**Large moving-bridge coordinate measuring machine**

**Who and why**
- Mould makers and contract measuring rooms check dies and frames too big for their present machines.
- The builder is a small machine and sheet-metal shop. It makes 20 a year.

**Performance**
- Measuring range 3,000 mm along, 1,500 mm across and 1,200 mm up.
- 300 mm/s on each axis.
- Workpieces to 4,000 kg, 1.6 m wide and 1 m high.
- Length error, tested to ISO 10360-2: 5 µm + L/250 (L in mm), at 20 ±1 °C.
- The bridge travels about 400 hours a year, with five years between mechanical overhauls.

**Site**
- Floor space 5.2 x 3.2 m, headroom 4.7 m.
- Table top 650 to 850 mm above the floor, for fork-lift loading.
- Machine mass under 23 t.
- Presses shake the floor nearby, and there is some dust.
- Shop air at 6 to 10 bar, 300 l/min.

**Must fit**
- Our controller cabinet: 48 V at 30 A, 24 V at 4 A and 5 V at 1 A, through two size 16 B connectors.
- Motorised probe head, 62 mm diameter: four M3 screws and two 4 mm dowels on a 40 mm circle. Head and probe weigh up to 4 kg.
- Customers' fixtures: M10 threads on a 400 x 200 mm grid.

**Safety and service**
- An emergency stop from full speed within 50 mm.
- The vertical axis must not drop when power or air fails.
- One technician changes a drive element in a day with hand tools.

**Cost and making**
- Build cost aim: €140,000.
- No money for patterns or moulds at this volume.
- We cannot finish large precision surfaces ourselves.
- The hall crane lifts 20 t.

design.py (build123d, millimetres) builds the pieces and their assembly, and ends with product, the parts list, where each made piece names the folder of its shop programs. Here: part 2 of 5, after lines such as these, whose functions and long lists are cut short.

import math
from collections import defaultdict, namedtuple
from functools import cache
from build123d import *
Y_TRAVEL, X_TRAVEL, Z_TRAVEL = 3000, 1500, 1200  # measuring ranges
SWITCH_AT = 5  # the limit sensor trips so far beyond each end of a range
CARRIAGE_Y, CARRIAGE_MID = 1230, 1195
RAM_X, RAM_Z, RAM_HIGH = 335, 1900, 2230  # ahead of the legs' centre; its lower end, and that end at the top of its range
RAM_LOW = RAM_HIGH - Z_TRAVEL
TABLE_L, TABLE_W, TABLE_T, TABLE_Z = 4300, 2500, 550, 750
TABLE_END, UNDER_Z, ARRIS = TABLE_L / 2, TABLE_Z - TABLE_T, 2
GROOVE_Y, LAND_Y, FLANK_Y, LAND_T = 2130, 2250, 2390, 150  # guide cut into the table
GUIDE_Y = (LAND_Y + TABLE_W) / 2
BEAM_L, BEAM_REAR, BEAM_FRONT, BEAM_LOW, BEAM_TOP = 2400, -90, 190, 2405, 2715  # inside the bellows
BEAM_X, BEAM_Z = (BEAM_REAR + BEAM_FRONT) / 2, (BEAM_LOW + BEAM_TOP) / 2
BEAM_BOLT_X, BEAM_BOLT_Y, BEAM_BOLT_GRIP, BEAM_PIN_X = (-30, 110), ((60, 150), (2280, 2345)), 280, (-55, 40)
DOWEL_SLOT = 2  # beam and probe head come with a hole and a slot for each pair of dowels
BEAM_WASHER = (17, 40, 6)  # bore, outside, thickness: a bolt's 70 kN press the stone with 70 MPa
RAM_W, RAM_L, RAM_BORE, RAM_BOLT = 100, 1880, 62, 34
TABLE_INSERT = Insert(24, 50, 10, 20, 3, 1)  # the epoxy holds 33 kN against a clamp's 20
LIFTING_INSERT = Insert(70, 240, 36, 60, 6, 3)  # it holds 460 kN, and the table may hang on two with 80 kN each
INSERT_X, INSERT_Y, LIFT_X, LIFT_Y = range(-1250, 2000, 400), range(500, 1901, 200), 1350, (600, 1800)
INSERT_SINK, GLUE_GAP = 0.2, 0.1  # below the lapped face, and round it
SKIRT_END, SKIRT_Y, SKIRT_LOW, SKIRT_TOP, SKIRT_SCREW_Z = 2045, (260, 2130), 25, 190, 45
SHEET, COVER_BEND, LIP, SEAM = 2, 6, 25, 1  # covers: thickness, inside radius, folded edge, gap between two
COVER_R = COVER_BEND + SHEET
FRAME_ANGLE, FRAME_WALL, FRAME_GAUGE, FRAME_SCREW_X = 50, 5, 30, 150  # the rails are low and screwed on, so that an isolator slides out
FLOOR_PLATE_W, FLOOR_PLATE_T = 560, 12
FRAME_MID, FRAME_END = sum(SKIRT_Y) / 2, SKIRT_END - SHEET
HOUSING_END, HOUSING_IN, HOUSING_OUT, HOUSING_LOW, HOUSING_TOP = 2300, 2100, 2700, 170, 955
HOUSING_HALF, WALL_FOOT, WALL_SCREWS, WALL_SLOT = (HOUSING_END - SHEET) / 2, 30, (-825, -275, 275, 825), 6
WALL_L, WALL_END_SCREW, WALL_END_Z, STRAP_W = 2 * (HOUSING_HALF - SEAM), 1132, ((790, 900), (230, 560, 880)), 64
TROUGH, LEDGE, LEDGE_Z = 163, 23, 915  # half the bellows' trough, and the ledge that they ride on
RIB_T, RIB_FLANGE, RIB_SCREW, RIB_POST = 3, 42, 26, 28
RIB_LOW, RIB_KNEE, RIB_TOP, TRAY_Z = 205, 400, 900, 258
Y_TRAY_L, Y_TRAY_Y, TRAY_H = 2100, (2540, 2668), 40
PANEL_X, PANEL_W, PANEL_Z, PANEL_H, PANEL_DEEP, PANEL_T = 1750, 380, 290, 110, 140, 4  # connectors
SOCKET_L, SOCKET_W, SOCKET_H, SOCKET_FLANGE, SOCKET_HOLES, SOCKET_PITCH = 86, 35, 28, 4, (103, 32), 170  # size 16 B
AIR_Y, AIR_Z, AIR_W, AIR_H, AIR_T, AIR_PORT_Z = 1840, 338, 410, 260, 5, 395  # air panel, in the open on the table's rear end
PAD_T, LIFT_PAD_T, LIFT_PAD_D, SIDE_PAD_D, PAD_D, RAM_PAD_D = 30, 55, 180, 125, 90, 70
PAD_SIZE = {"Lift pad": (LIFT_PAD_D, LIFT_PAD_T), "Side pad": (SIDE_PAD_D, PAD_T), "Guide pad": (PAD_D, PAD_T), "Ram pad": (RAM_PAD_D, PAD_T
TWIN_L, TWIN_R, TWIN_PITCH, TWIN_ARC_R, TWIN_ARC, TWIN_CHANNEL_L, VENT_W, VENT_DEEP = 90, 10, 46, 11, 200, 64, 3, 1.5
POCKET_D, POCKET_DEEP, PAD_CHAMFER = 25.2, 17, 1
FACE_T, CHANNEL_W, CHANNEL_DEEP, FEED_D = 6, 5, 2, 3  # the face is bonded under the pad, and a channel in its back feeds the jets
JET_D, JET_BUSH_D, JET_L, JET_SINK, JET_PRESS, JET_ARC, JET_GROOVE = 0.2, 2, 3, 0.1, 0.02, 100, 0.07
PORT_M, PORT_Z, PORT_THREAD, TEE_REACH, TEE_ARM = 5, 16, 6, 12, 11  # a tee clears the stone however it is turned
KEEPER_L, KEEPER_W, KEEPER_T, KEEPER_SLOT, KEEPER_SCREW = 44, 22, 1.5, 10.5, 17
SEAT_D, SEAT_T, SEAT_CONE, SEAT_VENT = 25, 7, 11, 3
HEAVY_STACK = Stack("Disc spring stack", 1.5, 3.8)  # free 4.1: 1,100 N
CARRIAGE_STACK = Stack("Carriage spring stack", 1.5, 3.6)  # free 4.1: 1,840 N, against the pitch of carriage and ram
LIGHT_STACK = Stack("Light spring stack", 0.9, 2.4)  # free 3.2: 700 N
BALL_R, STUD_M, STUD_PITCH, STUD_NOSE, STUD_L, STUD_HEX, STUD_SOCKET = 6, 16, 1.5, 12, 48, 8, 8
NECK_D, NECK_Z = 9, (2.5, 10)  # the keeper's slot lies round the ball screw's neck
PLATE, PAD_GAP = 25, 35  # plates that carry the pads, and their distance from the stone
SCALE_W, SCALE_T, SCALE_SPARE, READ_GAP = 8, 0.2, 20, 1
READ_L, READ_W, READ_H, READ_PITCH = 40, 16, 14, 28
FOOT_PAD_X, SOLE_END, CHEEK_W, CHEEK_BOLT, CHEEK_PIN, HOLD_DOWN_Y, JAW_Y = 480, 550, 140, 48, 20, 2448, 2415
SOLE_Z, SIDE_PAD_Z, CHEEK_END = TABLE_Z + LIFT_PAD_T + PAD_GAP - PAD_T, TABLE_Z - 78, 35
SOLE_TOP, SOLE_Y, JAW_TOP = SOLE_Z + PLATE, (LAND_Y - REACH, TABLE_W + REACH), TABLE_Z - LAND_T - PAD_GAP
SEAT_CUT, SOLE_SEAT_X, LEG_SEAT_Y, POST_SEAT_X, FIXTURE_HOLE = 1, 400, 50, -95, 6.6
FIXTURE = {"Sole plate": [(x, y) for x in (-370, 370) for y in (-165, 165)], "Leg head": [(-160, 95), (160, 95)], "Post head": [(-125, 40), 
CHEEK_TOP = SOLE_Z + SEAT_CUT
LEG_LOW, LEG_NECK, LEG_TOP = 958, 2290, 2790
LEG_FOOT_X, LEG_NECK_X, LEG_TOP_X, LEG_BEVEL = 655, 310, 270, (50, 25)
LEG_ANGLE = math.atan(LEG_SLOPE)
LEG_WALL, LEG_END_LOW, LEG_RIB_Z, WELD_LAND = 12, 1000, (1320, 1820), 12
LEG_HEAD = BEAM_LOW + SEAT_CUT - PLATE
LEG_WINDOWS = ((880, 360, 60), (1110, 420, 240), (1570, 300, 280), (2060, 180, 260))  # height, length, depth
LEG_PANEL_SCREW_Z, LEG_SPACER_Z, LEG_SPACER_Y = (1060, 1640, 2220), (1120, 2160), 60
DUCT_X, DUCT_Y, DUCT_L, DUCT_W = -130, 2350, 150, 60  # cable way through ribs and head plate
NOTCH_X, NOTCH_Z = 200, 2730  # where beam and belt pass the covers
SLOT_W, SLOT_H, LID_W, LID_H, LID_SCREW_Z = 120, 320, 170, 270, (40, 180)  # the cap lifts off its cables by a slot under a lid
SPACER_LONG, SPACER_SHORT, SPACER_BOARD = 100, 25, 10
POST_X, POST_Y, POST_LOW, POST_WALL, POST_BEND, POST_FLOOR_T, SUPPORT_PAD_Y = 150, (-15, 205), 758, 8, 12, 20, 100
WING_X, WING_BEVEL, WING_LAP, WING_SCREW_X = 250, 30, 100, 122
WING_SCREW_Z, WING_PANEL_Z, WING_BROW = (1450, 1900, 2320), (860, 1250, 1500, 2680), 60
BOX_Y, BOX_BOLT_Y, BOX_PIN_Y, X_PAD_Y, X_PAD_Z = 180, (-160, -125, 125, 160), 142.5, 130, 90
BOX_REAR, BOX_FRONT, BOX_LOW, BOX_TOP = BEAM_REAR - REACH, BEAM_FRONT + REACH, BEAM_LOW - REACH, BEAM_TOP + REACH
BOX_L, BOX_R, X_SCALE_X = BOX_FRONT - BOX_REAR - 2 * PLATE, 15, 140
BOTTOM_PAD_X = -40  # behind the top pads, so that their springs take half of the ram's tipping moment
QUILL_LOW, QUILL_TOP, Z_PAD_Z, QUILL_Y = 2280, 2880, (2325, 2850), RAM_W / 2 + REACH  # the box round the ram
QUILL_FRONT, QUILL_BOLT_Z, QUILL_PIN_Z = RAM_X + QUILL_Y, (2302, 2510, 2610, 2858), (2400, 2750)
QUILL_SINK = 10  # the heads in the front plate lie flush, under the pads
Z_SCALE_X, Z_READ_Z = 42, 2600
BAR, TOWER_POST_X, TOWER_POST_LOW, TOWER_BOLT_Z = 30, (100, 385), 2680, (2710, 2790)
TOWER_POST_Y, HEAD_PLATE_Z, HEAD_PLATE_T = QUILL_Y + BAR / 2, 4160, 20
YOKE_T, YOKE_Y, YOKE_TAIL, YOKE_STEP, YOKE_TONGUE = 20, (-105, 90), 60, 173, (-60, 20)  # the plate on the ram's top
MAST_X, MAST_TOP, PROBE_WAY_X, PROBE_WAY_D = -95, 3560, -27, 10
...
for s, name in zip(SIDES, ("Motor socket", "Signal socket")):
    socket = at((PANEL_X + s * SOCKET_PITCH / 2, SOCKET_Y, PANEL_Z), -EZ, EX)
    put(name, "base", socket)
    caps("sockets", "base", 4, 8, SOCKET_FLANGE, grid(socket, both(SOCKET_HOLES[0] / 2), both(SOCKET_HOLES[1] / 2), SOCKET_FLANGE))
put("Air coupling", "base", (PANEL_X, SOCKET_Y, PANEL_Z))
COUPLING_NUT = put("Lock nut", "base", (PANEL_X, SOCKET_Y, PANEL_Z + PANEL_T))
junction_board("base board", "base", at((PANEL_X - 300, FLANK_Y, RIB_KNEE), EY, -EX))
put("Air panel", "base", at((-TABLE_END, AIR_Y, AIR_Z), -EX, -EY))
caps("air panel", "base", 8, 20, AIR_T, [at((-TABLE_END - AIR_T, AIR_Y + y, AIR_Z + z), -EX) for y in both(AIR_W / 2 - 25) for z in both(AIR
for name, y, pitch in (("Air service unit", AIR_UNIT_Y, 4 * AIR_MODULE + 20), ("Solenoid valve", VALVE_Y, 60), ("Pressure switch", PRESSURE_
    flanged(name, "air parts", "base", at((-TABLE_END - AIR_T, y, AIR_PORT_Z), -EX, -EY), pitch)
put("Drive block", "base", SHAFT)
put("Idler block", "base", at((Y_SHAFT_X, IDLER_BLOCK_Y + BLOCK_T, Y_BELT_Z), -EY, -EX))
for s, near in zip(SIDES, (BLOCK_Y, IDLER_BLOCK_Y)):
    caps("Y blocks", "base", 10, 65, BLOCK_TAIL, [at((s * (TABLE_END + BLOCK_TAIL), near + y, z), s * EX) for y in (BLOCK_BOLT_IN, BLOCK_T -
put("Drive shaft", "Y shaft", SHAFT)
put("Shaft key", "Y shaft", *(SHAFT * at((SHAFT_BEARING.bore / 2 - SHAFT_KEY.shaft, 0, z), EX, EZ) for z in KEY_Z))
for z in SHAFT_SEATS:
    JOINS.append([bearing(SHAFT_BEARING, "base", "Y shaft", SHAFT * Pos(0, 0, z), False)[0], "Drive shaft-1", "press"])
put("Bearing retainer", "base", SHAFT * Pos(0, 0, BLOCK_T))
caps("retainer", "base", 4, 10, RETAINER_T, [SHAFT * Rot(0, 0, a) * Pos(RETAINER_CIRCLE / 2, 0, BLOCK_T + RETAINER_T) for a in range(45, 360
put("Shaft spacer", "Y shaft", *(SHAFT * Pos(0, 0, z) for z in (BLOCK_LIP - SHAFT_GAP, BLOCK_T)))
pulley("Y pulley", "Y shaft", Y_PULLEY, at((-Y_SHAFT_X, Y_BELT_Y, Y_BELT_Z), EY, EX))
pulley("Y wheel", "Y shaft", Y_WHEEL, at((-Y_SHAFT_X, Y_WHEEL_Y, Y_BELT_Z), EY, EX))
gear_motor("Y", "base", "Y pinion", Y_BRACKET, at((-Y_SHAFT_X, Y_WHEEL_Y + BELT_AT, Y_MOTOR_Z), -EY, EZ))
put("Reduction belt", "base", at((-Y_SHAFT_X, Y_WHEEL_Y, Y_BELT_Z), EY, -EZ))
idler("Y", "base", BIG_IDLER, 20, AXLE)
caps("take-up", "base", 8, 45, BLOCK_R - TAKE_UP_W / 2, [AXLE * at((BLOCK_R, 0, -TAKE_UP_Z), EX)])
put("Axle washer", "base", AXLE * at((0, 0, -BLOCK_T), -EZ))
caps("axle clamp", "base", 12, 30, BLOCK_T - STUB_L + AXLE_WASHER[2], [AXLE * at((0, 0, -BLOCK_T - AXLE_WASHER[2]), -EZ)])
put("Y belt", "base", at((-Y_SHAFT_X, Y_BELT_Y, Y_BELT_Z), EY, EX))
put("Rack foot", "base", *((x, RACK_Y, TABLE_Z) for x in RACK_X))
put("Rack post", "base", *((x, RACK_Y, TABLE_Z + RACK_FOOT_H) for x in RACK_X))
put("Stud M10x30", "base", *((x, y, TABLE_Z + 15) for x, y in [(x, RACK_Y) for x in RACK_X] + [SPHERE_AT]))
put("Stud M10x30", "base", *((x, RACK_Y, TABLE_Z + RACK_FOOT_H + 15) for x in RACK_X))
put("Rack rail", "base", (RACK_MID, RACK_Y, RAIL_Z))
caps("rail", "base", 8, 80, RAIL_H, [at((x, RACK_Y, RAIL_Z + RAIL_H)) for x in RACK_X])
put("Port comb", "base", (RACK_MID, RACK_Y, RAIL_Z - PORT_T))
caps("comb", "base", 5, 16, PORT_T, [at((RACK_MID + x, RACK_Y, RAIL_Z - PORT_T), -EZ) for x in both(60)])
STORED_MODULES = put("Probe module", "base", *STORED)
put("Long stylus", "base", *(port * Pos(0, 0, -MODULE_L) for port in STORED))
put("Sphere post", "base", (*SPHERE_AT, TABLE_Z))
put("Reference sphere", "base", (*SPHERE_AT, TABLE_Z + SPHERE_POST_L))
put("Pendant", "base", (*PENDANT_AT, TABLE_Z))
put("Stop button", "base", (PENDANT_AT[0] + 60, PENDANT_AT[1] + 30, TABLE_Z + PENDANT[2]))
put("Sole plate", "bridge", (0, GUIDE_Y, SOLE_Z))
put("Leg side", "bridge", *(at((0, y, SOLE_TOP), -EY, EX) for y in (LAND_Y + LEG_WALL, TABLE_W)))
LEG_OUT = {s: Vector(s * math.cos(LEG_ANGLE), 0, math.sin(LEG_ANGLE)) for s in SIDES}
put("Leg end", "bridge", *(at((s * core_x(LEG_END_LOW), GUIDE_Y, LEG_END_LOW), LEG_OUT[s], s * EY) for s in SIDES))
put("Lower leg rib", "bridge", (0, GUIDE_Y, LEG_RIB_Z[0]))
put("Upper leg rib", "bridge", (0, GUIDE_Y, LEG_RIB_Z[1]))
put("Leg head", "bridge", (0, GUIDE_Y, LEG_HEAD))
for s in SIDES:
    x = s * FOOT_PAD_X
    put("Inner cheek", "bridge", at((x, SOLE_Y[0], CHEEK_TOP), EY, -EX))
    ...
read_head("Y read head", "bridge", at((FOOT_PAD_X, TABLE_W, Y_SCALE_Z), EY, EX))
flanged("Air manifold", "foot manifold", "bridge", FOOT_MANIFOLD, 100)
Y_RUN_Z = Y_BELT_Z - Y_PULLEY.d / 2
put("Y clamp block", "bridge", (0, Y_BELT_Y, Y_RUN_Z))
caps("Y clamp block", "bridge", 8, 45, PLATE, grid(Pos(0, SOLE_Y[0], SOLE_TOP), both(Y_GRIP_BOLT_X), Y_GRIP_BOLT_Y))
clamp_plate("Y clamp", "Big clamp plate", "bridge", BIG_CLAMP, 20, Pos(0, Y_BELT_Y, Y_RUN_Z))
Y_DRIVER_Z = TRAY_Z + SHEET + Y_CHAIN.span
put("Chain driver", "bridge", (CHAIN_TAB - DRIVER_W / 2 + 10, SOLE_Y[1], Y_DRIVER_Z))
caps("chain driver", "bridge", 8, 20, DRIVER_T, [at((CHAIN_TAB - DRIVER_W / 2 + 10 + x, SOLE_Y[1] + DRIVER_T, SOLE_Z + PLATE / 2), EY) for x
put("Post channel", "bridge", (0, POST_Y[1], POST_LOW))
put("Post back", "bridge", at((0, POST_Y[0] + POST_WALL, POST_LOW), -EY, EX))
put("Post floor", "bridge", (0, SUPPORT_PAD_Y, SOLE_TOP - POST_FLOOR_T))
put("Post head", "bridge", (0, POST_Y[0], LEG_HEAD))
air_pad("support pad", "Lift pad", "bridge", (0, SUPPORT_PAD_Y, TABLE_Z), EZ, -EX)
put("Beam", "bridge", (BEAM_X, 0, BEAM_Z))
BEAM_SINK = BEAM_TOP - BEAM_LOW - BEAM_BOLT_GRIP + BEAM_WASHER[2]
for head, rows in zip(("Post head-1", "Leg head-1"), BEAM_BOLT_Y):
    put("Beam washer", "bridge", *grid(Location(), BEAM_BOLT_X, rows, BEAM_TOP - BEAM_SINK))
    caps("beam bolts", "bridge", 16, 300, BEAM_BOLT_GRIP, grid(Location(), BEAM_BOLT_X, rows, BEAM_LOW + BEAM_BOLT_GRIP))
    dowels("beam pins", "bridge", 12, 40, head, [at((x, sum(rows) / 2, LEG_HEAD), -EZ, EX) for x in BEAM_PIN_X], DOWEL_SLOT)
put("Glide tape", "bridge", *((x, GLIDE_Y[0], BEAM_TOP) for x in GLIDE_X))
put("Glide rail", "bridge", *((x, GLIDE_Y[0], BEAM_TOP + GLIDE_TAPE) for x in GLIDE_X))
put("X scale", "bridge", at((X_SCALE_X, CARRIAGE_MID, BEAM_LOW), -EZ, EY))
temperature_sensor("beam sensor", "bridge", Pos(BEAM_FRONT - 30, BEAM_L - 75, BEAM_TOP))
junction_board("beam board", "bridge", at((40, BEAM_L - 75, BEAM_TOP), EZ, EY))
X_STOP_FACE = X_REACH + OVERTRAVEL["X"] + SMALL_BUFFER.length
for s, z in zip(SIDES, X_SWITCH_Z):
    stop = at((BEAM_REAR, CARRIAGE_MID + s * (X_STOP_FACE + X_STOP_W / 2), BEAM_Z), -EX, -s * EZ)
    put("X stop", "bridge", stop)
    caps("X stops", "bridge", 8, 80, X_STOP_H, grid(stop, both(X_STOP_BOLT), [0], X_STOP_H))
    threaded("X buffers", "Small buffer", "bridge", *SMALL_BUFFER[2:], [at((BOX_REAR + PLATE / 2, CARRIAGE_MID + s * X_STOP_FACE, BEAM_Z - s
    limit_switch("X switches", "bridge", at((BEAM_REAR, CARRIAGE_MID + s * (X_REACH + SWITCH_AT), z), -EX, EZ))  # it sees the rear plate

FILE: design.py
X_PULLEY_Y, X_IDLER_Y = BEAM_L + MOTOR_PLATE_T + MOTOR_BLOCK.axis, CARRIAGE_MID - X_STOP_FACE - X_STOP_W / 2
BEAM_END = at((0, BEAM_L, BEAM_Z), EY, EX)
put("Motor plate", "bridge", BEAM_END)
caps("motor plate", "bridge", 8, 40, MOTOR_PLATE_T, grid(BEAM_END, MOTOR_PLATE_BOLT_X, both(MOTOR_PLATE_BOLT_Z), MOTOR_PLATE_T))
gear_motor("X", "bridge", "X pulley", MOTOR_BLOCK, at((X_BELT_X + BELT_AT, X_PULLEY_Y, BEAM_Z), -EX, EZ))
idler("X", "bridge", SMALL_IDLER, 55, at((X_BELT_X + IDLER_SEAT, X_IDLER_Y, BEAM_Z), -EX, -EZ))
put("X belt", "bridge", at((X_BELT_X, X_IDLER_Y, BEAM_Z), EX, EY))

ARM_Y = (LAND_Y - SHEET, TABLE_W + SHEET + ARM_T)
put("Tray arm", "bridge", *(at((0, y, ARM_Z), -EY, EX) for y in ARM_Y))
for s, y in zip(SIDES, (ARM_Y[0] - ARM_T, ARM_Y[1])):
    caps("tray arms", "bridge", 8, 25, ARM_T + SHEET, [at((x, y, ARM_Z), s * EY) for x in ARM_BOLT_X])
put("X chain tray", "bridge", (X_TRAY_X, X_TRAY_Y[0], X_TRAY_Z))
buttons("X tray", "bridge", grid(Pos(X_TRAY_X, -ARM_T / 2, X_TRAY_Z + SHEET), both(X_TRAY_W / 2 - 18), ARM_Y))
chain("X", "bridge", "carriage", X_CHAIN, at((X_CHAIN_X, CARRIAGE_MID, X_TRAY_Z + SHEET), EZ, -EY), CARRIAGE_MID - CARRIAGE_Y, -X_TRAVEL / 2,
      ("X chain tray-1", "Tail floor-1"))

# Covers of the drive leg
for s in SIDES:
    panel = at((0, GUIDE_Y, 0), EZ, s * EX)
    put("Leg panel", "bridge", panel)
    put("Leg edge cover", "bridge", panel)
    buttons("leg panels", "bridge", [panel * at((e * round(core_x(z) - 50), TABLE_W - GUIDE_Y + SHEET, z), EY) for e in SIDES for z in LEG_PANEL_SCREW_Z])
    spacers("leg edges", "bridge", SPACER_LONG, [at((s * core_x(z), GUIDE_Y + y, z), LEG_OUT[s]) for y in both(LEG_SPACER_Y) for z in LEG_SPACER_Z])
put("Leg head cover", "bridge", *(at((0, y, LEG_NECK), -EY, EX) for y in (LAND_Y, TABLE_W + SHEET)))
buttons("leg head covers", "bridge", [at((-ARM_BOLT_X[0], y, ARM_Z), s * EY) for s, y in zip(SIDES, (LAND_Y - SHEET, TABLE_W + SHEET))])
CAP, CAP_REAR = Pos(0, GUIDE_Y, LEG_NECK), at((-LEG_NECK_X, DUCT_Y, LEG_NECK), (LEG_NECK - LEG_TOP, 0, LEG_NECK_X - LEG_TOP_X), -EY)
put("Cap hood", "bridge", CAP)
put("Cable lid", "bridge", CAP_REAR)
put("Edge protector", "bridge", CAP_REAR * Pos(0, LID_H, SHEET / 2))
clinched("cable lid", "bridge", "Cap hood-1", grid(CAP_REAR, both((SLOT_W + LID_W) / 4), LID_SCREW_Z, SHEET))
put("Cap inner plate", "bridge", at((0, LAND_Y, LEG_NECK), -EY, EX))
put("Cap outer plate", "bridge", at((0, TABLE_W + SHEET, LEG_NECK), -EY, EX))
spacers("cap", "bridge", SPACER_LONG, [at((x, BEAM_L, BEAM_Z + z), EY) for x in (BEAM_REAR + 30, BEAM_FRONT - 30) for z in both(115)])

# Covers of the support leg
put("Support panel", "bridge")
for s, name in zip(SIDES, ("Rear wing", "Front wing")):
    wing, = put(name, "bridge")
    buttons("wings", "bridge", [at((s * WING_SCREW_X, POST_Y[0] - SHEET, z), -EY) for z in WING_SCREW_Z])
    normals = [Vector(0, -1, wing_y(z + 1) - wing_y(z)) for z in WING_PANEL_Z]
    clinched("support panel", "bridge", wing, [at((s * (WING_X - WING_BEVEL - 18), wing_y(z), z), n) for z, n in zip(WING_PANEL_Z, normals)])
put("Near X bellows", "bridge", (0, POST_Y[0], BELLOWS_LOW))
put("Far X bellows", "bridge", (0, CARRIAGE_Y + SHELL_Y, BELLOWS_LOW))

# ---------------------------------------------------------------- carriage

put("Top plate", "carriage", (BEAM_X, 0, BOX_TOP - PLATE))
put("Bottom plate", "carriage", (BEAM_X, 0, BOX_LOW))
put("Rear plate", "carriage", at((BOX_REAR, 0, BEAM_Z), EX, EY))
put("Front plate", "carriage", at((BOX_FRONT - PLATE, 0, BEAM_Z), EX, EY))
put("Quill side", "carriage", *(at((RAM_X, y, BEAM_Z), -EY, EX) for y in (PLATE - QUILL_Y, QUILL_Y)))
put("Quill front", "carriage", at((QUILL_FRONT - PLATE, 0, BEAM_Z), EX, EY))
for use, plate, x, way in (("rear plate", "Rear plate-1", BOX_REAR, -EX), ("front plate", "Front plate-1", BOX_FRONT, EX)):
    levels = (BOX_LOW + PLATE / 2, BOX_TOP - PLATE / 2)
    caps(use, "carriage", 10, 45, PLATE, [at((x, y, z), way) for y in BOX_BOLT_Y for z in levels])
    dowels(f"{use} pins", "carriage", 8, 40, plate, [at((x, y, z), way) for y in both(BOX_PIN_Y) for z in levels])
for use, plate, x, way, sink in (("quill sides", "Front plate-1", BOX_FRONT - PLATE, -EX, QUILL_SINK), ("quill front", "Quill front-1", QUILL_FRONT, EX, 0)):
    caps(use, "carriage", 10, 45 - sink, PLATE - sink, [at((x + sink, y, z), way) for y in both(QUILL_Y - PLATE / 2) for z in QUILL_BOLT_Z], sink=sink)
    dowels(f"{use} pins", "carriage", 8, 40, plate, [at((x, y, z), way) for y in both(QUILL_Y - PLATE / 2) for z in QUILL_PIN_Z])
for s in SIDES:
    air_pad("top pads", "Side pad", "carriage", (BEAM_X, s * X_PAD_Y, BEAM_TOP), EZ, -s * EY)
    air_pad("bottom pads", "Guide pad", "carriage", (BOTTOM_PAD_X, s * X_PAD_Y, BEAM_LOW), -EZ, -s * EY, HEAVY_STACK)
for y, z, port in ((-X_PAD_Y, -X_PAD_Z, EY), (-X_PAD_Y, X_PAD_Z, EY), (X_PAD_Y, 0, -EY)):  # all beside the quill, where a key reaches their screws
    rear_pad, rear_stack = ("Side pad", CARRIAGE_STACK) if z else ("Guide pad", HEAVY_STACK)  # the upper and the lower one bear the pitch
    air_pad("front pads", "Side pad", "carriage", (BEAM_FRONT, y, BEAM_Z + z), EX, port)
    air_pad("rear pads", rear_pad, "carriage", (BEAM_REAR, y, BEAM_Z + z), -EX, port, rear_stack)
for z, port in zip(Z_PAD_Z, (EZ, -EZ)):
    air_pad("ram rear pads", "Twin pad", "carriage", (RAM_X - RAM_W / 2, 0, z), -EX, port)
    air_pad("ram front pads", "Ram pad", "carriage", (RAM_X + RAM_W / 2, 0, z), EX, port, LIGHT_STACK)
    air_pad("ram near pads", "Ram pad", "carriage", (RAM_X, -RAM_W / 2, z), -EY, port, LIGHT_STACK)
    air_pad("ram far pads", "Ram pad", "carriage", (RAM_X, RAM_W / 2, z), EY, port)
read_head("X read head", "carriage", at((X_SCALE_X, 0, BEAM_LOW), -EZ, EY))
read_head("Z read head", "carriage", at((RAM_X + Z_SCALE_X, RAM_W / 2, Z_READ_Z), EY, EZ))
X_GRIP = at((X_BELT_X, 0, BEAM_Z + MOTOR_PULLEY.d / 2), -EZ, EY)
put("X clamp block", "carriage", X_GRIP)
clamp_plate("X clamp", "Small clamp plate", "carriage", SMALL_CLAMP, 16, X_GRIP)
caps("X clamp block", "carriage", 5, 60, CLAMP_BLOCK_W, [X_GRIP * at((x, -CLAMP_BLOCK_W / 2, -CLAMP_BOLT), -EY) for x in both(X_GRIP_L / 2 - 9)])

# Tower, Z drive and counterbalance
put("Rear post", "carriage", *(at((TOWER_POST_X[0], s * TOWER_POST_Y, BOX_TOP), EZ, s * EX) for s in SIDES))
put("Front post", "carriage", *(at((TOWER_POST_X[1], s * TOWER_POST_Y, TOWER_POST_LOW), EZ, s * EX) for s in SIDES))
put("Chain mast", "carriage", (MAST_X, Z_CHAIN_Y, BOX_TOP))
POST_FEET = [*((TOWER_POST_X[0], y) for y in both(TOWER_POST_Y)), (MAST_X, Z_CHAIN_Y)]
caps("post feet", "carriage", 10, 35, PLATE - 10, [at((x, y, BOX_TOP - PLATE + 10), -EZ) for x, y in POST_FEET], sink=10)
caps("front posts", "carriage", 8, 45, BAR, [at((TOWER_POST_X[1], s * (QUILL_Y + BAR), z), s * EY) for s in SIDES for z in TOWER_BOLT_Z])
put("Head plate", "carriage", (RAM_X, 0, HEAD_PLATE_Z))
HEAD_TOP = HEAD_PLATE_Z + HEAD_PLATE_T
caps("head plate", "carriage", 8, 25, HEAD_PLATE_T - 10, grid(Pos(0, 0, HEAD_TOP - 10), TOWER_POST_X, both(TOWER_POST_Y)), sink=10)
put("Idler lug", "carriage", at((Z_BELT_X, Z_BELT_Y + IDLER_SEAT, Z_IDLER_Z), EY, -EX))
caps("idler lug", "carriage", 6, 25, HEAD_PLATE_T - 10, [at((Z_BELT_X + x, Z_BELT_Y + IDLER_SEAT + LUG_T / 2, HEAD_TOP - 10)) for x in both(14)], sink=10)
idler("Z", "carriage", SMALL_IDLER, 55, at((Z_BELT_X, Z_BELT_Y + IDLER_SEAT, Z_IDLER_Z), -EY, -EX))
Z_PULLEY_Z = BOX_TOP + MOTOR_BLOCK.axis
gear_motor("Z", "carriage", "Z pulley", MOTOR_BLOCK, at((Z_BELT_X, Z_BELT_Y - BELT_AT, Z_PULLEY_Z), EY, -EX))
put("Z belt", "carriage", at((Z_BELT_X, Z_BELT_Y, Z_PULLEY_Z), EY, EZ))
threaded("lower Z buffer", "Small buffer", "carriage", *SMALL_BUFFER[2:], [at((Z_BUFFER_X, PLATE / 2 - QUILL_Y, QUILL_TOP))])
threaded("upper Z buffer", "Small buffer", "carriage", *SMALL_BUFFER[2:], [at((Z_BUFFER_X, -80, HEAD_PLATE_Z), -EZ)])
Z_SWITCH_Z = (RAM_LOW + RAM_L - SWITCH_AT, RAM_HIGH + RAM_L + YOKE_T + SWITCH_AT)  # they see the yoke
for z, way in zip(Z_SWITCH_Z, (EZ, -EZ)):
    limit_switch("Z switches", "carriage", at((TOWER_POST_X[1], QUILL_Y, z), -EY, way))
put("Rod ball joint", "carriage", (RAM_X, 0, HEAD_TOP))
caps("ball joint", "carriage", 6, 20, JOINT_FLANGE, [at((RAM_X, y, HEAD_TOP + JOINT_FLANGE)) for y in both(JOINT_BOLT)])
put("Piston rod", "carriage", (RAM_X, 0, PISTON_Z))
flanged("Check valve", "check valve", "carriage", at((MAST_X, Z_CHAIN_Y + BAR / 2, CHECK_VALVE_Z), EY, EZ), 60)
Z_CHAIN_END = RAM_LOW + RAM_L + Z_TRAVEL / 2
chain("Z", "carriage", "ram", Z_CHAIN, at((MAST_X + BAR / 2, Z_CHAIN_Y, Z_CHAIN_END), EX, EZ), RAM_Z + RAM_L - Z_CHAIN_END, -Z_TRAVEL / 2)

# Tail: it carries the X chain, the air parts and the carriage's board
TAIL_BAR_Y = QUILL_Y - TAIL_BAR_T / 2
put("Tail bar", "carriage", *((TOWER_POST_X[0], y, TAIL_FLOOR) for y in both(TAIL_BAR_Y)))
caps("tail bars", "carriage", 8, 40, TAIL_BAR_T, [at((TOWER_POST_X[0], s * (QUILL_Y - TAIL_BAR_T), TAIL_FLOOR + z), -s * EY) for s in SIDES for z in (11, TAIL_BAR_H - 11)])
put("Tail floor", "carriage", (TOWER_REAR, 0, TAIL_LOW))
buttons("tail floor", "carriage", [at((x, y, TAIL_LOW), -EZ) for x in TAIL_SCREW_X for y in both(TAIL_BAR_Y)], grip=TAIL_T)
put("Tail hood", "carriage", (TOWER_REAR, 0, TAIL_LOW))
clinched("tail hood", "carriage", "Tail floor-1", [at((x, s * TAIL_Y, TAIL_LOW + 20), s * EY) for x in TAIL_SCREW_X for s in SIDES], t=TAIL_T)
junction_board("tail board", "carriage", at((-710, 0, TAIL_FLOOR), EZ, EY), "Tail floor-1")
TAIL_MANIFOLD, REGULATOR, TAIL_SWITCH = at((-280, 20, TAIL_FLOOR), EZ, EY), Pos(-570, -50, TAIL_FLOOR), Pos(-570, 55, TAIL_FLOOR)
flanged("Air manifold", "tail parts", "carriage", TAIL_MANIFOLD, 100, "Tail floor-1")
flanged("Balance regulator", "tail parts", "carriage", REGULATOR, 66, "Tail floor-1")
flanged("Pressure switch", "tail parts", "carriage", TAIL_SWITCH, 44, "Tail floor-1")

# Covers of the carriage
STRIPE_SCREWS = [(between(STRIPE, z) - 14, z) for z in STRIPE_SCREW_Z]
for s, side in zip(SIDES, ("Near", "Far")):
    put(f"{side} tower cover", "carriage")
    buttons("tower covers", "carriage", [at((x, s * TOWER_Y, z), s * EY) for x, zs in zip(TOWER_POST_X, TOWER_SCREW_Z) for z in zs])
    shell, = put(f"{side} shell", "carriage")
    put(f"{side} collar", "carriage")
    spots = [(-80, BOX_TOP - PLATE / 2), (150, BOX_TOP - PLATE / 2), (BOX_FRONT - PLATE / 2, BEAM_LOW)]
    spacers("shells", "carriage", SPACER_SHORT, [at((x, s * BOX_Y, z), s * EY) for x, z in spots])
    clinched("front panel", "carriage", shell, [at((SHELL_FRONT + SHEET, s * round(y), z), EX) for y, z in STRIPE_SCREWS])
SHELL_PLUG = at((PLUG_AT[0], -shell_y(PLUG_AT[1]), PLUG_AT[1]), (0, SHELL_KNEE - SHELL_TOP, SHELL_Y - SHELL_TOP_Y), EX)
put("Shell plug", "carriage", SHELL_PLUG)
put("Front panel", "carriage", at((SHELL_FRONT, 0, SHELL_KNEE), EX, EY))
put("Carriage back", "carriage", (SHELL_REAR, 0, SHELL_KNEE))
spacers("back", "carriage", SPACER_LONG, [at((BOX_REAR, y, BEAM_Z + z), -EX) for y in both(110) for z in both(160)])
put("Carriage pan", "carriage", (0, 0, PAN_Z))
spacers("pan", "carriage", SPACER_LONG, [at((x, y, BOX_LOW), -EZ) for x in (-70, 170) for y in both(110)])

# ---------------------------------------------------------------- ram and probe head

put("Ram", "ram")
put("Z scale", "ram", at((Z_SCALE_X, RAM_W / 2, Z_READ_Z - RAM_LOW - Z_TRAVEL / 2), EY, EZ))
put("Ram yoke", "ram", (0, 0, RAM_L))
caps("yoke", "ram", 6, 25, YOKE_T - 10, grid(Pos(0, 0, RAM_L + YOKE_T - 10), both(RAM_BOLT), both(RAM_BOLT)), sink=10)
threaded("cylinder", "Balance cylinder", "ram", CYLINDER_NOSE, YOKE_T, [at((0, 0, RAM_L), -EZ)], pitch=1.5)
temperature_sensor("ram sensor", "ram", Pos(-90, -45, RAM_L + YOKE_T))
Z_GRIP = at((Z_BELT_X + MOTOR_PULLEY.d / 2 - RAM_X, Z_BELT_Y, RAM_L - Z_GRIP_L / 2), -EX, EZ)
put("Z clamp block", "ram", Z_GRIP)
clamp_plate("Z clamp", "Small clamp plate", "ram", SMALL_CLAMP, 16, Z_GRIP)
caps("Z clamp block", "ram", 5, 20, YOKE_T - 10, [Z_GRIP * at((Z_GRIP_L / 2 + YOKE_T - 10, y, -CLAMP_BOLT - 1), EX) for y in both(9)], sink=10)
put("Head adapter", "ram", at((0, 0, 0), -EZ, EX))
caps("adapter", "ram", 6, 25, ADAPTER_T - 10, [at((x, y, 10 - ADAPTER_T), -EZ) for x in both(RAM_BOLT) for y in both(RAM_BOLT)], sink=10)
put("Probe head", "ram", (0, 0, -ADAPTER_L))
caps("probe head", "ram", 3, 20, ADAPTER_L - ADAPTER_POCKET[1], [Rot(0, 0, a) * Pos(HEAD_CIRCLE / 2, 0, -ADAPTER_POCKET[1]) for a in range(45, 360, 90)])
dowels("head pins", "ram", 4, 20, "Head adapter-1", grid(Location(), both(HEAD_CIRCLE / 2), [0], -ADAPTER_POCKET[1]), DOWEL_SLOT)
put("Head swivel", "head swivel", (0, 0, PIVOT_Z))
put("Head knuckle", "head knuckle", (0, 0, PIVOT_Z))
put("Probe extension", "head knuckle", (0, 0, PIVOT_Z - HEAD_D / 2))
put("Touch probe", "head knuckle", (0, 0, PROBE_Z))
FITTED_MODULE, = put("Probe module", "head knuckle", (0, 0, PROBE_Z - PROBE_L - MOUNT_GAP))
put("Stylus", "head knuckle", (0, 0, TIP_Z + STYLUS[0]))


# ================================================================ features that many pieces share

def rod(d, top, bottom):
    return Solid.make_cylinder(d / 2, top - bottom, Plane.XY.offset(bottom))


def drilled(d, depth):
    """A blind hole that goes down from z = 0 and ends in the drill's point; insert drills, over 25, leave a flat floor."""
    if d > 25:
        return rod(d, 0, -depth)
    return rod(d, 0, -depth).fuse(Solid.make_cone(d / 2, 0, DRILL_POINT * d, Plane((0, 0, -depth), z_dir=-EZ)))


def core_d(d, pitch):
    return round(d - pitch + 0.001, 1)


def list_thread(piece, place, d, pitch, depth, male=False):
    THREADS[piece].append({"male": male, "d": d, "pitch": pitch, "from": place.position, "to": (place * Pos(0, 0, -depth)).position})


def tapped(piece, place, d, depth, pitch=None, through=False):
    """The cutter of a tapped hole that goes down from a place; the drill runs three pitches deeper."""
    pitch = pitch or PITCH[d]
    list_thread(piece, place, d, pitch, depth)
    return place * (rod(d, 0, -depth) if through else rod(d, 0, -depth).fuse(drilled(core_d(d, pitch), depth + 3 * pitch)))


def reamed(piece, place, d, depth, through):
    REAMED[piece].append(d)
    return place * (rod(d, 0, -depth) if through else drilled(d, depth))


def screw_hole(piece, screw, mouth, entry, wall):
    """The cutter for a wall that begins so far under the screw's head: clear within its grip, tapped beyond it. A dowel's hole is reamed."""
    if not screw.pitch:
        depth = min(wall, screw.length - entry + 2)
        if screw.slot and entry > 0.01:
            return mouth * Solid.extrude(stadium(screw.slot, screw.d), -EZ * depth)
        return reamed(piece, mouth, screw.d, depth, entry + wall < screw.length)
    if entry < screw.grip - 0.01 and screw.slot:
        return mouth * Solid.extrude(stadium(screw.slot, CLEAR[screw.d]), -EZ * wall)
    if entry < screw.grip - 0.01:
        hole = rod(CLEAR[screw.d], 0, -wall)
        return mouth * (hole.fuse(rod(CAP_HEAD[screw.d] + 2, 0, -screw.sink)) if screw.sink else hole)
    if screw.clinched:
        return mouth * rod(CLINCH[screw.d][0], 0, -wall)
    thread = math.ceil(screw.length - entry + 2 * screw.pitch - 0.01)
    through = wall < thread + 3 * screw.pitch + DRILL_POINT * screw.d + 2
    return tapped(piece, mouth, screw.d, wall if through else thread, screw.pitch, through)

def screw_holes(part, piece, *uses):
    """Cuts a hole for each screw of these uses that meets a copy of the piece."""
    solid, cutters, ends = part.part, [], []
    for screw, copy in ((screw, copy) for use in uses for screw in SCREWS[use] for copy in PLACES[piece]):
        head = copy.inverse() * screw.place
        axis = Axis(head.position, -Plane(head).z_dir)
        hits = sorted(((point - axis.position).dot(axis.direction), normal.dot(axis.direction)) for point, normal in solid.find_intersection_points(axis))
        for entry in (depth for depth, facing in hits if facing < 0 and -screw.sink - 0.01 < depth < screw.length - 0.01):
            mouth, wall = head * Pos(0, 0, -entry), next(depth for depth, facing in hits if facing > 0 and depth > entry) - entry
            if not any((mouth.position - end).length < 0.1 for end in ends):
                cutters.append(screw_hole(piece, screw, mouth, entry, wall))
                ends += [mouth.position] + [(mouth * Pos(0, 0, -wall)).position] * cutters[-1].is_inside((mouth * Pos(0, 0, 0.1 - wall)).position)
    add(cutters, mode=Mode.SUBTRACT)


def stadium(length, width):
    with BuildSketch() as slot:
        SlotCenterToCenter(length, width)
    return slot.face()


def outline(points, radius=0, plane=Plane.XY):
    """A closed sketch through points, with its corners rounded."""
    with BuildSketch(plane) as sketch:
        Polygon(*points, align=None)
        if radius:
            fillet(sketch.vertices(), radius)
    return sketch.sketch


def mirrored(points):
    """An outline that is symmetric about x = 0, from its right half."""
    return [*points, *((-x, y) for x, y in reversed(points))]


def window(x, y, length, width, radius, plane=Plane.XY):
    with BuildSketch(plane) as sketch:
        with Locations((x, y)):
            RectangleRounded(length, width, radius)
    return sketch.sketch


def turned(*profile):
    """Revolves a half section of (radius, z) about z."""
    revolve(outline(profile, plane=Plane.XZ), Axis.Z)


def block(x, y, z, mode=Mode.ADD):
    """A box between pairs of limits."""
    with Locations((sum(x) / 2, sum(y) / 2, sum(z) / 2)):
        Box(*(abs(b - a) for a, b in (x, y, z)), mode=mode)


def barrel(d, low, high, place=Location(), mode=Mode.ADD):
    add(place * rod(d, high, low), mode=mode)


def hexagon(flats, low, high, mode=Mode.ADD):
    with BuildSketch(Plane.XY.offset(low)) as sketch:
        RegularPolygon(flats / 2, 6, major_radius=False)
    extrude(sketch.sketch, high - low, mode=mode)


def flange(a, b, way, trim=0):
    """The facet of an edge flange that stands on the edge a to b, shortened at both ends."""
    a, b = Vector(a), Vector(b)
    a, b = a + (b - a).normalized() * trim, b - (b - a).normalized() * trim
    return [a, b, b + way, a + way]


def strip(section, way):
    """The facets of a folded strip of one section."""
    return [flange(a, b, way) for a, b in zip(section, section[1:])]


def edges_of(rim):
    return list(zip(rim, rim[1:] + rim[:1]))


def normal_of(rim):
    return sum((a.cross(b) for a, b in edges_of(rim)), Vector()).normalized()


def shared_edge(parent, child):
    for i, (a, b) in enumerate(edges_of(parent)):
        along = (b - a).normalized()
        for k, ends in enumerate(edges_of(child)):
            low, high = sorted((p - a).dot(along) for p in ends)
            if all((p - a).cross(along).length < 1e-4 for p in ends) and min(high, (b - a).length) - max(low, 0) > 1:
                return i, k, (ends[1] - ends[0]).dot(along) > 0


def fold(t, inside, *facets, radius=None):
    """Sheet metal from the flat facets of its outer skin. The metal lies toward `inside` of the first; each further facet joins an earlier one by a bend."""
    radius, rims, bends = radius or (COVER_BEND if t == SHEET else t), [[Vector(p) for p in facet] for facet in facets], []
    setbacks = [[0] * len(rim) for rim in rims]
    if normal_of(rims[0]).dot(inside) > 0:
        rims[0].reverse()
    for k in range(1, len(rims)):
        j = next(j for j in range(k) if shared_edge(rims[j], rims[k]))
        if shared_edge(rims[j], rims[k])[2]:
            rims[k].reverse()
        i, m, _ = shared_edge(rims[j], rims[k])
        (a, b), out = edges_of(rims[j])[i], normal_of(rims[j])
        angle = math.degrees(math.atan2(out.cross(normal_of(rims[k])).dot((b - a).normalized()), out.dot(normal_of(rims[k]))))
        centre = -(radius + t) if angle > 0 else radius
        setbacks[j][i] = setbacks[k][m] = abs(centre * math.tan(math.radians(angle / 2)))
        bends.append((j, i, k, m, angle, centre))
    flats = []
    for rim, back in zip(rims, setbacks):
        out = normal_of(rim)
        lines = [(a + out.cross(b - a).normalized() * s, (b - a).normalized()) for (a, b), s in zip(edges_of(rim), back)]
        flats.append([p + u * ((q - p).cross(v).dot(out) / u.cross(v).dot(out)) for (p, u), (q, v) in zip(lines[-1:] + lines, lines)])
    solids = [Solid.extrude(Face(Wire.make_polygon(flat)), -normal_of(flat) * t) for flat in flats]
    for j, i, k, m, angle, centre in bends:
        (a, b), out = edges_of(flats[j])[i], normal_of(flats[j])
        along = (b - a).normalized()
        low, high = sorted((p - a).dot(along) for p in edges_of(flats[k])[m])
        a, b = a + along * max(low, 0), a + along * min(high, (b - a).length)
        section = Face(Wire.make_polygon([a, b, b - out * t, a - out * t]))
        solids.append(Solid.revolve(section, abs(angle), Axis(a + out * centre, along * math.copysign(1, angle))))
    add(solids[0].fuse(*solids[1:], tol=1e-5))


# ================================================================ granite, bought lapped to size with its fixing inserts

@cache
def make_table():
    land = [(TABLE_W, -LAND_T), (TABLE_W, 0), (LAND_Y, 0), (LAND_Y, -LAND_T), (GROOVE_Y, -LAND_T), (GROOVE_Y, 0)]
    with BuildPart() as part:
        extrude(outline([(0, 0), (0, -TABLE_T), (FLANK_Y, -TABLE_T), (FLANK_Y, -LAND_T), *land], plane=Plane.YZ), TABLE_END, both=True)
        chamfer(part.faces().sort_by(Axis.Y)[0].edges(), ARRIS)
        with Locations(*((x, y) for x in INSERT_X for y in INSERT_Y)):
            Hole((TABLE_INSERT.d + GLUE_GAP) / 2, TABLE_INSERT.length + INSERT_SINK)
        r, length = (LIFTING_INSERT.d + GLUE_GAP) / 2, LIFTING_INSERT.length
        undercut = Solid.revolve(outline([(0, 0), (r, 0), *keyed_side(LIFTING_INSERT, r, 1), (r, length + INSERT_SINK), (0, length + INSERT_SINK)], plane=Plane.XZ).face(), 360, Axis.Z)
        add([Pos(x, y, -length - INSERT_SINK) * undercut for x in both(LIFT_X) for y in LIFT_Y], mode=Mode.SUBTRACT)
        screw_holes(part, "Table", "ribs", "inner walls", "connector panel", "base board spacers", "air panel", "Y blocks", "Y bracket", "Y stops", "Y switches", "table sensor")
    return part.part


@cache
def make_beam():
    with BuildPart() as part:
        Box(BEAM_FRONT - BEAM_REAR, BEAM_L, BEAM_TOP - BEAM_LOW, align=(Align.CENTER, Align.MIN, Align.CENTER))
        chamfer(part.edges().filter_by(Axis.Y), ARRIS)
        with Locations(*((x - BEAM_X, y, BEAM_TOP - BEAM_Z) for x in BEAM_BOLT_X for rows in BEAM_BOLT_Y for y in rows)):
            CounterBoreHole(CLEAR[16] / 2, BEAM_WASHER[1] / 2 + 1, BEAM_SINK)
        screw_holes(part, "Beam", "beam pins", "X stops", "X switches", "motor plate", "cap spacers", "beam board spacers", "beam sensor")
    return part.part


@cache
def make_ram():
    with BuildPart() as part:
        with BuildSketch():
            Rectangle(RAM_W, RAM_W)
            Circle(RAM_BORE / 2, mode=Mode.SUBTRACT)
        extrude(amount=RAM_L)
        chamfer(part.edges().filter_by(Axis.Z).filter_by(lambda edge: abs(edge.center().Y) > RAM_BORE / 2), ARRIS)
        screw_holes(part, "Ram", "yoke", "adapter")
    return part.part


def key_grooves(size):
    return size.length / 5, size.length / 2


def keyed_side(size, r, way):
    """The corners of the two grooves: inward on an insert, outward where the stone is undercut for it."""
    floor = r + way * size.groove_deep
    return [point for z in key_grooves(size) for point in ((r, z), (floor, z), (floor, z + size.groove_w), (r, z + size.groove_w))]


def make_insert(piece, size):
    """A blind bush."""
    r = size.d / 2
    with BuildPart() as part:
        turned((0, 0), (r - LEAD_IN, 0), (r, LEAD_IN), *keyed_side(size, r, -1), (r, size.length), (0, size.length))
        add(tapped(piece, Pos(0, 0, size.length), size.m, size.thread), mode=Mode.SUBTRACT)
    return part.part


@cache
def make_table_insert():
    return make_insert("Table insert", TABLE_INSERT)


@cache
def make_lifting_insert():
    return make_insert("Lifting insert", LIFTING_INSERT)


# ================================================================ base frame and guide housing

@cache
def make_floor_plate():
    with BuildPart() as part:
        extrude(window(0, 0, FLOOR_PLATE_W, FLOOR_PLATE_W, 20), FLOOR_PLATE_T)
        screw_holes(part, "Floor plate", "isolators", "long rails")
    return part.part


def make_frame_rail(piece, length, *uses):
    """A length of steel angle, with its heel on the x axis."""
    w, t = FRAME_ANGLE, FRAME_WALL
    with BuildPart() as part:
        extrude(outline([(0, 0), (w, 0), (w, t), (t, t), (t, w), (0, w)], plane=Plane.YZ), length / 2, both=True)
        screw_holes(part, piece, "skirts", "cross rails", *uses)
    return part.part


@cache
def make_long_rail():
    return make_frame_rail("Long rail", 2 * FRAME_END, "long rails")


@cache
def make_cross_rail():
    return make_frame_rail("Cross rail", CROSS_RAIL_L)


def make_skirt(piece, length, trim):
    with BuildPart() as part:
        face = flange((-length / 2, 0, SKIRT_TOP), (length / 2, 0, SKIRT_TOP), EZ * (SKIRT_LOW - SKIRT_TOP))
        fold(SHEET, EY, face, flange(*face[:2], EY * LIP, trim))
        screw_holes(part, piece, "skirts")
    return part.part


@cache
def make_side_skirt():
    return make_skirt("Side skirt", SIDE_SKIRT_L, 0)


@cache
def make_end_skirt():
    return make_skirt("End skirt", END_SKIRT_L, LIP)


@cache
def make_housing_rib():
    out, tray, knee, top = HOUSING_OUT - SHEET - FLANK_Y, TRAY_Z - RIB_LOW, RIB_KNEE - RIB_LOW, RIB_TOP - RIB_LOW
    seat = Y_TRAY_Y[0] - FLANK_Y
    web = [(-RIB_SCREW, y, z) for y, z in ((0, 0), (out, 0), (out, top), (out - RIB_POST, top), (out - RIB_POST, tray), (seat, tray), (50, knee), (0, knee))]
    with BuildPart() as part:
        fold(RIB_T, EX, web, *(flange(web[a], web[b], EX * RIB_FLANGE, 6) for a, b in ((7, 0), (1, 2), (4, 5))))
        screw_holes(part, "Housing rib", "ribs", "outer walls", "Y trays")
    return part.part


@cache
def make_y_chain_tray():
    width = Y_TRAY_Y[1] - Y_TRAY_Y[0]
    with BuildPart() as part:
        floor = flange((-Y_TRAY_L / 2, 0, 0), (Y_TRAY_L / 2, 0, 0), EY * width)
        fold(SHEET, EZ, floor, flange(*floor[:2], EZ * LIP), flange(*floor[2:], EZ * TRAY_H))
        screw_holes(part, "Y chain tray", "Y trays", "Y chain foot")
    return part.part


def make_wall(piece, foot, trough, way, *uses):
    """A side of the guide housing, folded over into the ledge that carries the bellows."""
    top, ledge = HOUSING_TOP - TABLE_Z, LEDGE_Z - TABLE_Z
    section = [(-WALL_L / 2, y, z) for y, z in (foot, (0, foot[1]), (0, top), (trough, top), (trough, ledge), (trough + way * LEDGE, ledge))]
    hem, side, *rest = strip(section, EX * WALL_L)
    with BuildPart() as part:
        fold(SHEET, EY * way, side, hem, *rest)
        screw_holes(part, piece, "end caps", *uses)
    return part.part


@cache
def make_inner_wall():
    return make_wall("Inner wall", (-WALL_FOOT, SHEET), GUIDE_Y - TROUGH - HOUSING_IN, 1, "inner walls", "inner strap")


@cache
def make_outer_wall():
    return make_wall("Outer wall", (-LIP, HOUSING_LOW - TABLE_Z), GUIDE_Y + TROUGH - HOUSING_OUT, -1, "outer walls", "outer strap")


def make_strap(piece, heights):
    with BuildPart() as part:
        extrude(window(0, (heights[-1] - heights[0]) / 2, STRAP_W, heights[-1] - heights[0] + 30, 5), SHEET)
        screw_holes(part, piece, piece.lower())
    return part.part


@cache
def make_inner_strap():
    return make_strap("Inner strap", WALL_END_Z[0])


@cache
def make_outer_strap():
    return make_strap("Outer strap", WALL_END_Z[1])


def make_end_cap(piece, s):
    """It closes the housing's end, and its inner side where it reaches past the table."""
    low, top, out, wide = HOUSING_LOW - TABLE_Z + 2 * SHEET, HOUSING_TOP - TABLE_Z - SHEET, HOUSING_OUT - HOUSING_IN - SHEET, HOUSING_END - TABLE_END - SHEET
    face = [(0, SHEET, low), (0, SHEET, top), (0, out, top), (0, out, low)]
    cheek = [(-s * x, SHEET, z) for x, z in ((0, low), (wide, low), (wide, -SHEET), (WALL_FOOT, -SHEET), (WALL_FOOT, top - COVER_R), (0, top - COVER_R))]
    with BuildPart() as part:
        fold(SHEET, -s * EX, face, cheek, flange(face[2], face[3], -s * EX * WALL_FOOT, COVER_R))
        screw_holes(part, piece, "end caps")
    return part.part


@cache
def make_rear_end_cap():
    return make_end_cap("Rear end cap", -1)


@cache
def make_front_end_cap():
    return make_end_cap("Front end cap", 1)


@cache
def make_connector_panel():
    with BuildPart() as part:
        fold(PANEL_T, EY, *strip([(-PANEL_W / 2, y, z) for y, z in ((0, PANEL_H), (0, 0), (PANEL_DEEP, 0))], EX * PANEL_W))
        for x in both(SOCKET_PITCH / 2):
            extrude(window(x, SOCKET_Y - FLANK_Y, SOCKET_L, SOCKET_W, 2), PANEL_T, mode=Mode.SUBTRACT)
        barrel(CLEAR[STUD_M], 0, PANEL_T, Pos(0, SOCKET_Y - FLANK_Y), Mode.SUBTRACT)
        screw_holes(part, "Connector panel", "connector panel", "sockets")
    return part.part


@cache
def make_air_panel():
    with BuildPart() as part:
        extrude(window(0, 0, AIR_W, AIR_H, 8), AIR_T)
        screw_holes(part, "Air panel", "air panel", "air parts")
    return part.part


@cache
def make_y_stop():
    height = Y_STOP_Z[1] - Y_STOP_Z[0]
    with BuildPart() as part:
        extrude(window(0, height / 2, Y_STOP_W, height, 10), PLATE)
        screw_holes(part, "Y stop", "Y stops", "Y buffers")
    return part.part


# ================================================================ air bearings

def pad_profile(d, t):
    return [(0, FACE_T), (d / 2, FACE_T), (d / 2, t - PAD_CHAMFER), (d / 2 - PAD_CHAMFER, t), (POCKET_D / 2, t), (POCKET_D / 2, t - POCKET_DEEP), (0, t - POCKET_DEEP)]

def pad_holes(piece, sockets):
    """The port in the rim, the hole that leads from it down to the face's channel, and the keepers' screws."""
    (d, t), ring = PAD_SIZE[piece], jet_ring(piece)
    port = at((d / 2, 0, PORT_Z), EX)
    add([tapped(piece, port, PORT_M, PORT_THREAD, through=True), port * drilled(core_d(PORT_M, PITCH[PORT_M]), port_deep(piece)),
         at((ring, 0, FACE_T), -EZ) * drilled(FEED_D, PORT_Z - FACE_T)], mode=Mode.SUBTRACT)
    add([tapped(piece, place, 3, 6) for place in grid(Location(), both(KEEPER_SCREW), sockets, t)], mode=Mode.SUBTRACT)


def port_deep(piece):
    return PAD_SIZE[piece][0] / 2 - jet_ring(piece) + FEED_D


def air_ways(piece, channel):
    """In a face: the channel in its back, the jets' seats, and the V groove that each jet feeds."""
    extrude(Pos(0, 0, FACE_T) * channel, -CHANNEL_DEEP, mode=Mode.SUBTRACT)
    add([reamed(piece + " face", jet * Pos(0, 0, FACE_T), JET_BUSH_D, FACE_T, True) for jet in jet_places(piece)], mode=Mode.SUBTRACT)
    deep = groove_deep(piece)
    for arc in air_grooves(piece):
        vee = outline([(arc.r - 2 * deep, -deep), (arc.r + 2 * deep, -deep), (arc.r, deep)], plane=Plane.XZ)
        add(Pos(arc.x, arc.y) * Rot(0, 0, arc.middle - arc.span / 2) * Solid.revolve(vee.face(), arc.span, Axis.Z), mode=Mode.SUBTRACT)


def make_round_pad(piece):
    with BuildPart() as part:
        turned(*pad_profile(*PAD_SIZE[piece]))
        pad_holes(piece, [0])
    return part.part


def make_round_face(piece):
    r, ring = PAD_SIZE[piece][0] / 2, jet_ring(piece)
    with BuildSketch() as channel:
        Circle(ring + CHANNEL_W / 2)
        Circle(ring - CHANNEL_W / 2, mode=Mode.SUBTRACT)
    with BuildPart() as part:
        turned((0, 0), (r - LEAD_IN, 0), (r, LEAD_IN), (r, FACE_T), (0, FACE_T))
        air_ways(piece, channel.sketch)
    return part.part


@cache
def make_lift_pad():
    return make_round_pad("Lift pad")


@cache
def make_lift_pad_face():
    return make_round_face("Lift pad")


@cache
def make_side_pad():
    return make_round_pad("Side pad")


@cache
def make_side_pad_face():
    return make_round_face("Side pad")


@cache
def make_guide_pad():
    return make_round_pad("Guide pad")


@cache
def make_guide_pad_face():
    return make_round_face("Guide pad")


@cache
def make_ram_pad():
    return make_round_pad("Ram pad")


@cache
def make_ram_pad_face():
    return make_round_face("Ram pad")


@cache
def make_twin_pad():
    """Two bearings side by side in one block, each under a ball screw of its own: they keep the ram from twisting."""
    with BuildPart() as part:
        extrude(window(0, 0, RAM_PAD_D, TWIN_L, TWIN_R, Plane.XY.offset(FACE_T)), PAD_T - FACE_T)
        with Locations(*((0, y, PAD_T) for y in both(TWIN_PITCH / 2))):
            Hole(POCKET_D / 2, POCKET_DEEP)
        pad_holes("Twin pad", both(TWIN_PITCH / 2))
    return part.part


@cache
def make_twin_pad_face():
    """A vent parts its two films."""
    with BuildSketch() as channel:
        for s, mode in ((1, Mode.ADD), (-1, Mode.SUBTRACT)):
            RectangleRounded(2 * jet_ring("Twin pad") + s * CHANNEL_W, TWIN_CHANNEL_L + s * CHANNEL_W, CHANNEL_W + s * CHANNEL_W / 2, mode=mode)
    with BuildPart() as part:
        extrude(window(0, 0, RAM_PAD_D, TWIN_L, TWIN_R), FACE_T)
        block(both(RAM_PAD_D), both(VENT_W / 2), (0, VENT_DEEP), Mode.SUBTRACT)
        air_ways("Twin pad", channel.sketch)
    return part.part


@cache
def make_ball_keeper():
    """It holds ball, seat and springs in the pad, and the pad on its screw while no stone is there."""
    with BuildPart() as part:
        with BuildSketch():
            RectangleRounded(KEEPER_L, KEEPER_W, 4)
            with Locations((0, KEEPER_W / 2)):
                SlotCenterToCenter(KEEPER_W, KEEPER_SLOT, rotation=90, mode=Mode.SUBTRACT)
            with GridLocations(2 * KEEPER_SCREW, 0, 2, 1):
                Circle(CLEAR[3] / 2, mode=Mode.SUBTRACT)
        extrude(amount=KEEPER_T)
    return part.part


@cache
def make_ball_seat():
    with BuildPart() as part:
        turned((SEAT_VENT / 2, 0), (SEAT_D / 2, 0), (SEAT_D / 2, SEAT_T), (SEAT_CONE / 2, SEAT_T), (SEAT_VENT / 2, SEAT_T - (SEAT_CONE - SEAT_VENT) / 2))
    return part.part


@cache
def make_ball_screw():
    """Its origin is the ball's centre."""
    list_thread("Ball screw", Pos(0, 0, STUD_L), STUD_M, STUD_PITCH, STUD_L - STUD_NOSE, male=True)
    r, neck, (low, high) = STUD_M / 2, NECK_D / 2, NECK_Z
    with BuildPart() as part:
        with BuildSketch(Plane.XZ):
            with BuildLine():
                RadiusArc((0, -BALL_R), (BALL_R, 0), -BALL_R)
                Polyline((BALL_R, 0), (BALL_R, low), (neck, low), (neck, high), (BALL_R, high), (r, STUD_NOSE), (r, STUD_L - 1), (r - 1, STUD_L), (0, STUD_L), (0, -BALL_R))
            make_face()
        revolve(axis=Axis.Z)
        add(Pos(0, 0, STUD_L) * drilled(STUD_HEX, STUD_SOCKET + 3), mode=Mode.SUBTRACT)
        hexagon(STUD_HEX, STUD_L - STUD_SOCKET, STUD_L, Mode.SUBTRACT)
    return part.part


@cache
def make_head_riser():
    with BuildPart() as part:
        extrude(window(0, 0, READ_L, READ_W, 3), PAD_GAP - READ_GAP - READ_H)
        screw_holes(part, "Head riser", "X read head")
    return part.part


# ================================================================ drive leg and foot

def fixture_holes(piece):
    with Locations(*FIXTURE[piece]):
        Hole(FIXTURE_HOLE / 2)


@cache
def make_sole_plate():
    with BuildPart() as part:
        extrude(window(0, 0, 2 * SOLE_END, SOLE_Y[1] - SOLE_Y[0], 10), PLATE)
        for x in both(FOOT_PAD_X - 190):
            extrude(window(x, 0, 60, 170, 25), PLATE, mode=Mode.SUBTRACT)
        for s in SIDES:
            block((s * SOLE_SEAT_X, s * SOLE_END), both(SOLE_END), (0, SEAT_CUT), Mode.SUBTRACT)
        fixture_holes("Sole plate")
        screw_holes(part, "Sole plate", "lift pads", "cheeks", "cheek pins", "Y clamp block", "chain driver", "foot manifold")
    return part.part


@cache
def make_leg_side():
    with BuildPart() as part:
        extrude(outline(mirrored([(SOLE_END - WELD_LAND, 0), *((round(core_x(z) + WELD_LAND, 1), z - SOLE_TOP) for z in (LEG_END_LOW, LEG_HEAD))])), LEG_WALL)
        for z, length, depth in LEG_WINDOWS:
            extrude(window(0, z - SOLE_TOP, length, depth, min(depth / 2 - 5, 60)), LEG_WALL, mode=Mode.SUBTRACT)
        screw_holes(part, "Leg side", "leg panels", "leg head covers", "tray arms")
    return part.part


@cache
def make_leg_end():
    length = math.floor((LEG_HEAD - LEG_END_LOW) / math.cos(LEG_ANGLE))
    with BuildPart() as part:
        block(both((TABLE_W - LAND_Y) / 2 - LEG_WALL), (0, length), (-LEG_WALL, 0))
        screw_holes(part, "Leg end", "leg edges spacers")
    return part.part


def make_leg_rib(z):
    with BuildPart() as part:
        block(both(round(core_x(z) - 30)), both((TABLE_W - LAND_Y) / 2 - LEG_WALL), (0, LEG_WALL))
        extrude(window(DUCT_X + 60, DUCT_Y - GUIDE_Y, 3 * DUCT_W + 40, DUCT_L, 25), LEG_WALL, mode=Mode.SUBTRACT)
    return part.part


@cache
def make_lower_leg_rib():
    return make_leg_rib(LEG_RIB_Z[0])


@cache
def make_upper_leg_rib():
    return make_leg_rib(LEG_RIB_Z[1])


@cache
def make_leg_head():
    with BuildPart() as part:
        extrude(window(0, 0, 2 * NOTCH_X - 4, TABLE_W - LAND_Y, 5), PLATE)
        extrude(window(DUCT_X, DUCT_Y - GUIDE_Y, DUCT_W, DUCT_L, 20), PLATE, mode=Mode.SUBTRACT)
        block(both(NOTCH_X), (LAND_Y - GUIDE_Y, LEG_SEAT_Y), (PLATE - SEAT_CUT, PLATE), Mode.SUBTRACT)
        fixture_holes("Leg head")
        screw_holes(part, "Leg head", "beam bolts", "beam pins")
    return part.part


def make_cheek(piece, low, *uses):
    with BuildPart() as part:
        extrude(window(0, (low - CHEEK_TOP) / 2, CHEEK_W, CHEEK_TOP - low, 5), PLATE)
        screw_holes(part, piece, "cheeks", "cheek pins", *uses)
    return part.part


@cache
def make_inner_cheek():
    return make_cheek("Inner cheek", SIDE_PAD_Z - CHEEK_END, "inner pads")


@cache
def make_outer_cheek():
    return make_cheek("Outer cheek", JAW_TOP, "outer pads", "jaws", "jaw pins", "Y read head")


@cache
def make_hold_down_jaw():
    with BuildPart() as part:
        extrude(window(0, (JAW_Y - SOLE_Y[1]) / 2, CHEEK_W, SOLE_Y[1] - JAW_Y, 5), PLATE)
        screw_holes(part, "Hold-down jaw", "jaws", "jaw pins", "hold-down pads")
    return part.part


Y_GRIP_STEP = (BIG_CLAMP.width / 2, SOLE_Z - Y_RUN_Z)  # y and z of the corner at which the sole lies on it


@cache
def make_y_clamp_block():
    """Its origin lies on the belt's toothed side."""
    (edge, ledge), far = Y_GRIP_STEP, SOLE_Y[0] + Y_GRIP_LAP - Y_BELT_Y
    with BuildPart() as part:
        block(both(Y_GRIP_L / 2), (-edge, far), (ledge - Y_GRIP_T, 0))
        block(both(Y_GRIP_L), (edge, far), (ledge, 0), Mode.SUBTRACT)
        block(both(Y_GRIP_L), both(Y_BELT.width / 2 + LEAD_IN), (-Y_BELT.back, 0), Mode.SUBTRACT)
        screw_holes(part, "Y clamp block", "Y clamp block", "Y clamp")
    return part.part


@cache
def make_chain_driver():
    section = [(-DRIVER_W / 2, y, z) for y, z in ((0, SOLE_TOP - Y_DRIVER_Z), (0, 0), (Y_CHAIN_Y + Y_CHAIN.width / 2 + 3 - SOLE_Y[1], 0))]
    with BuildPart() as part:
        fold(DRIVER_T, EY, *strip(section, EX * DRIVER_W))
        screw_holes(part, "Chain driver", "chain driver", "Y chain head")
    return part.part
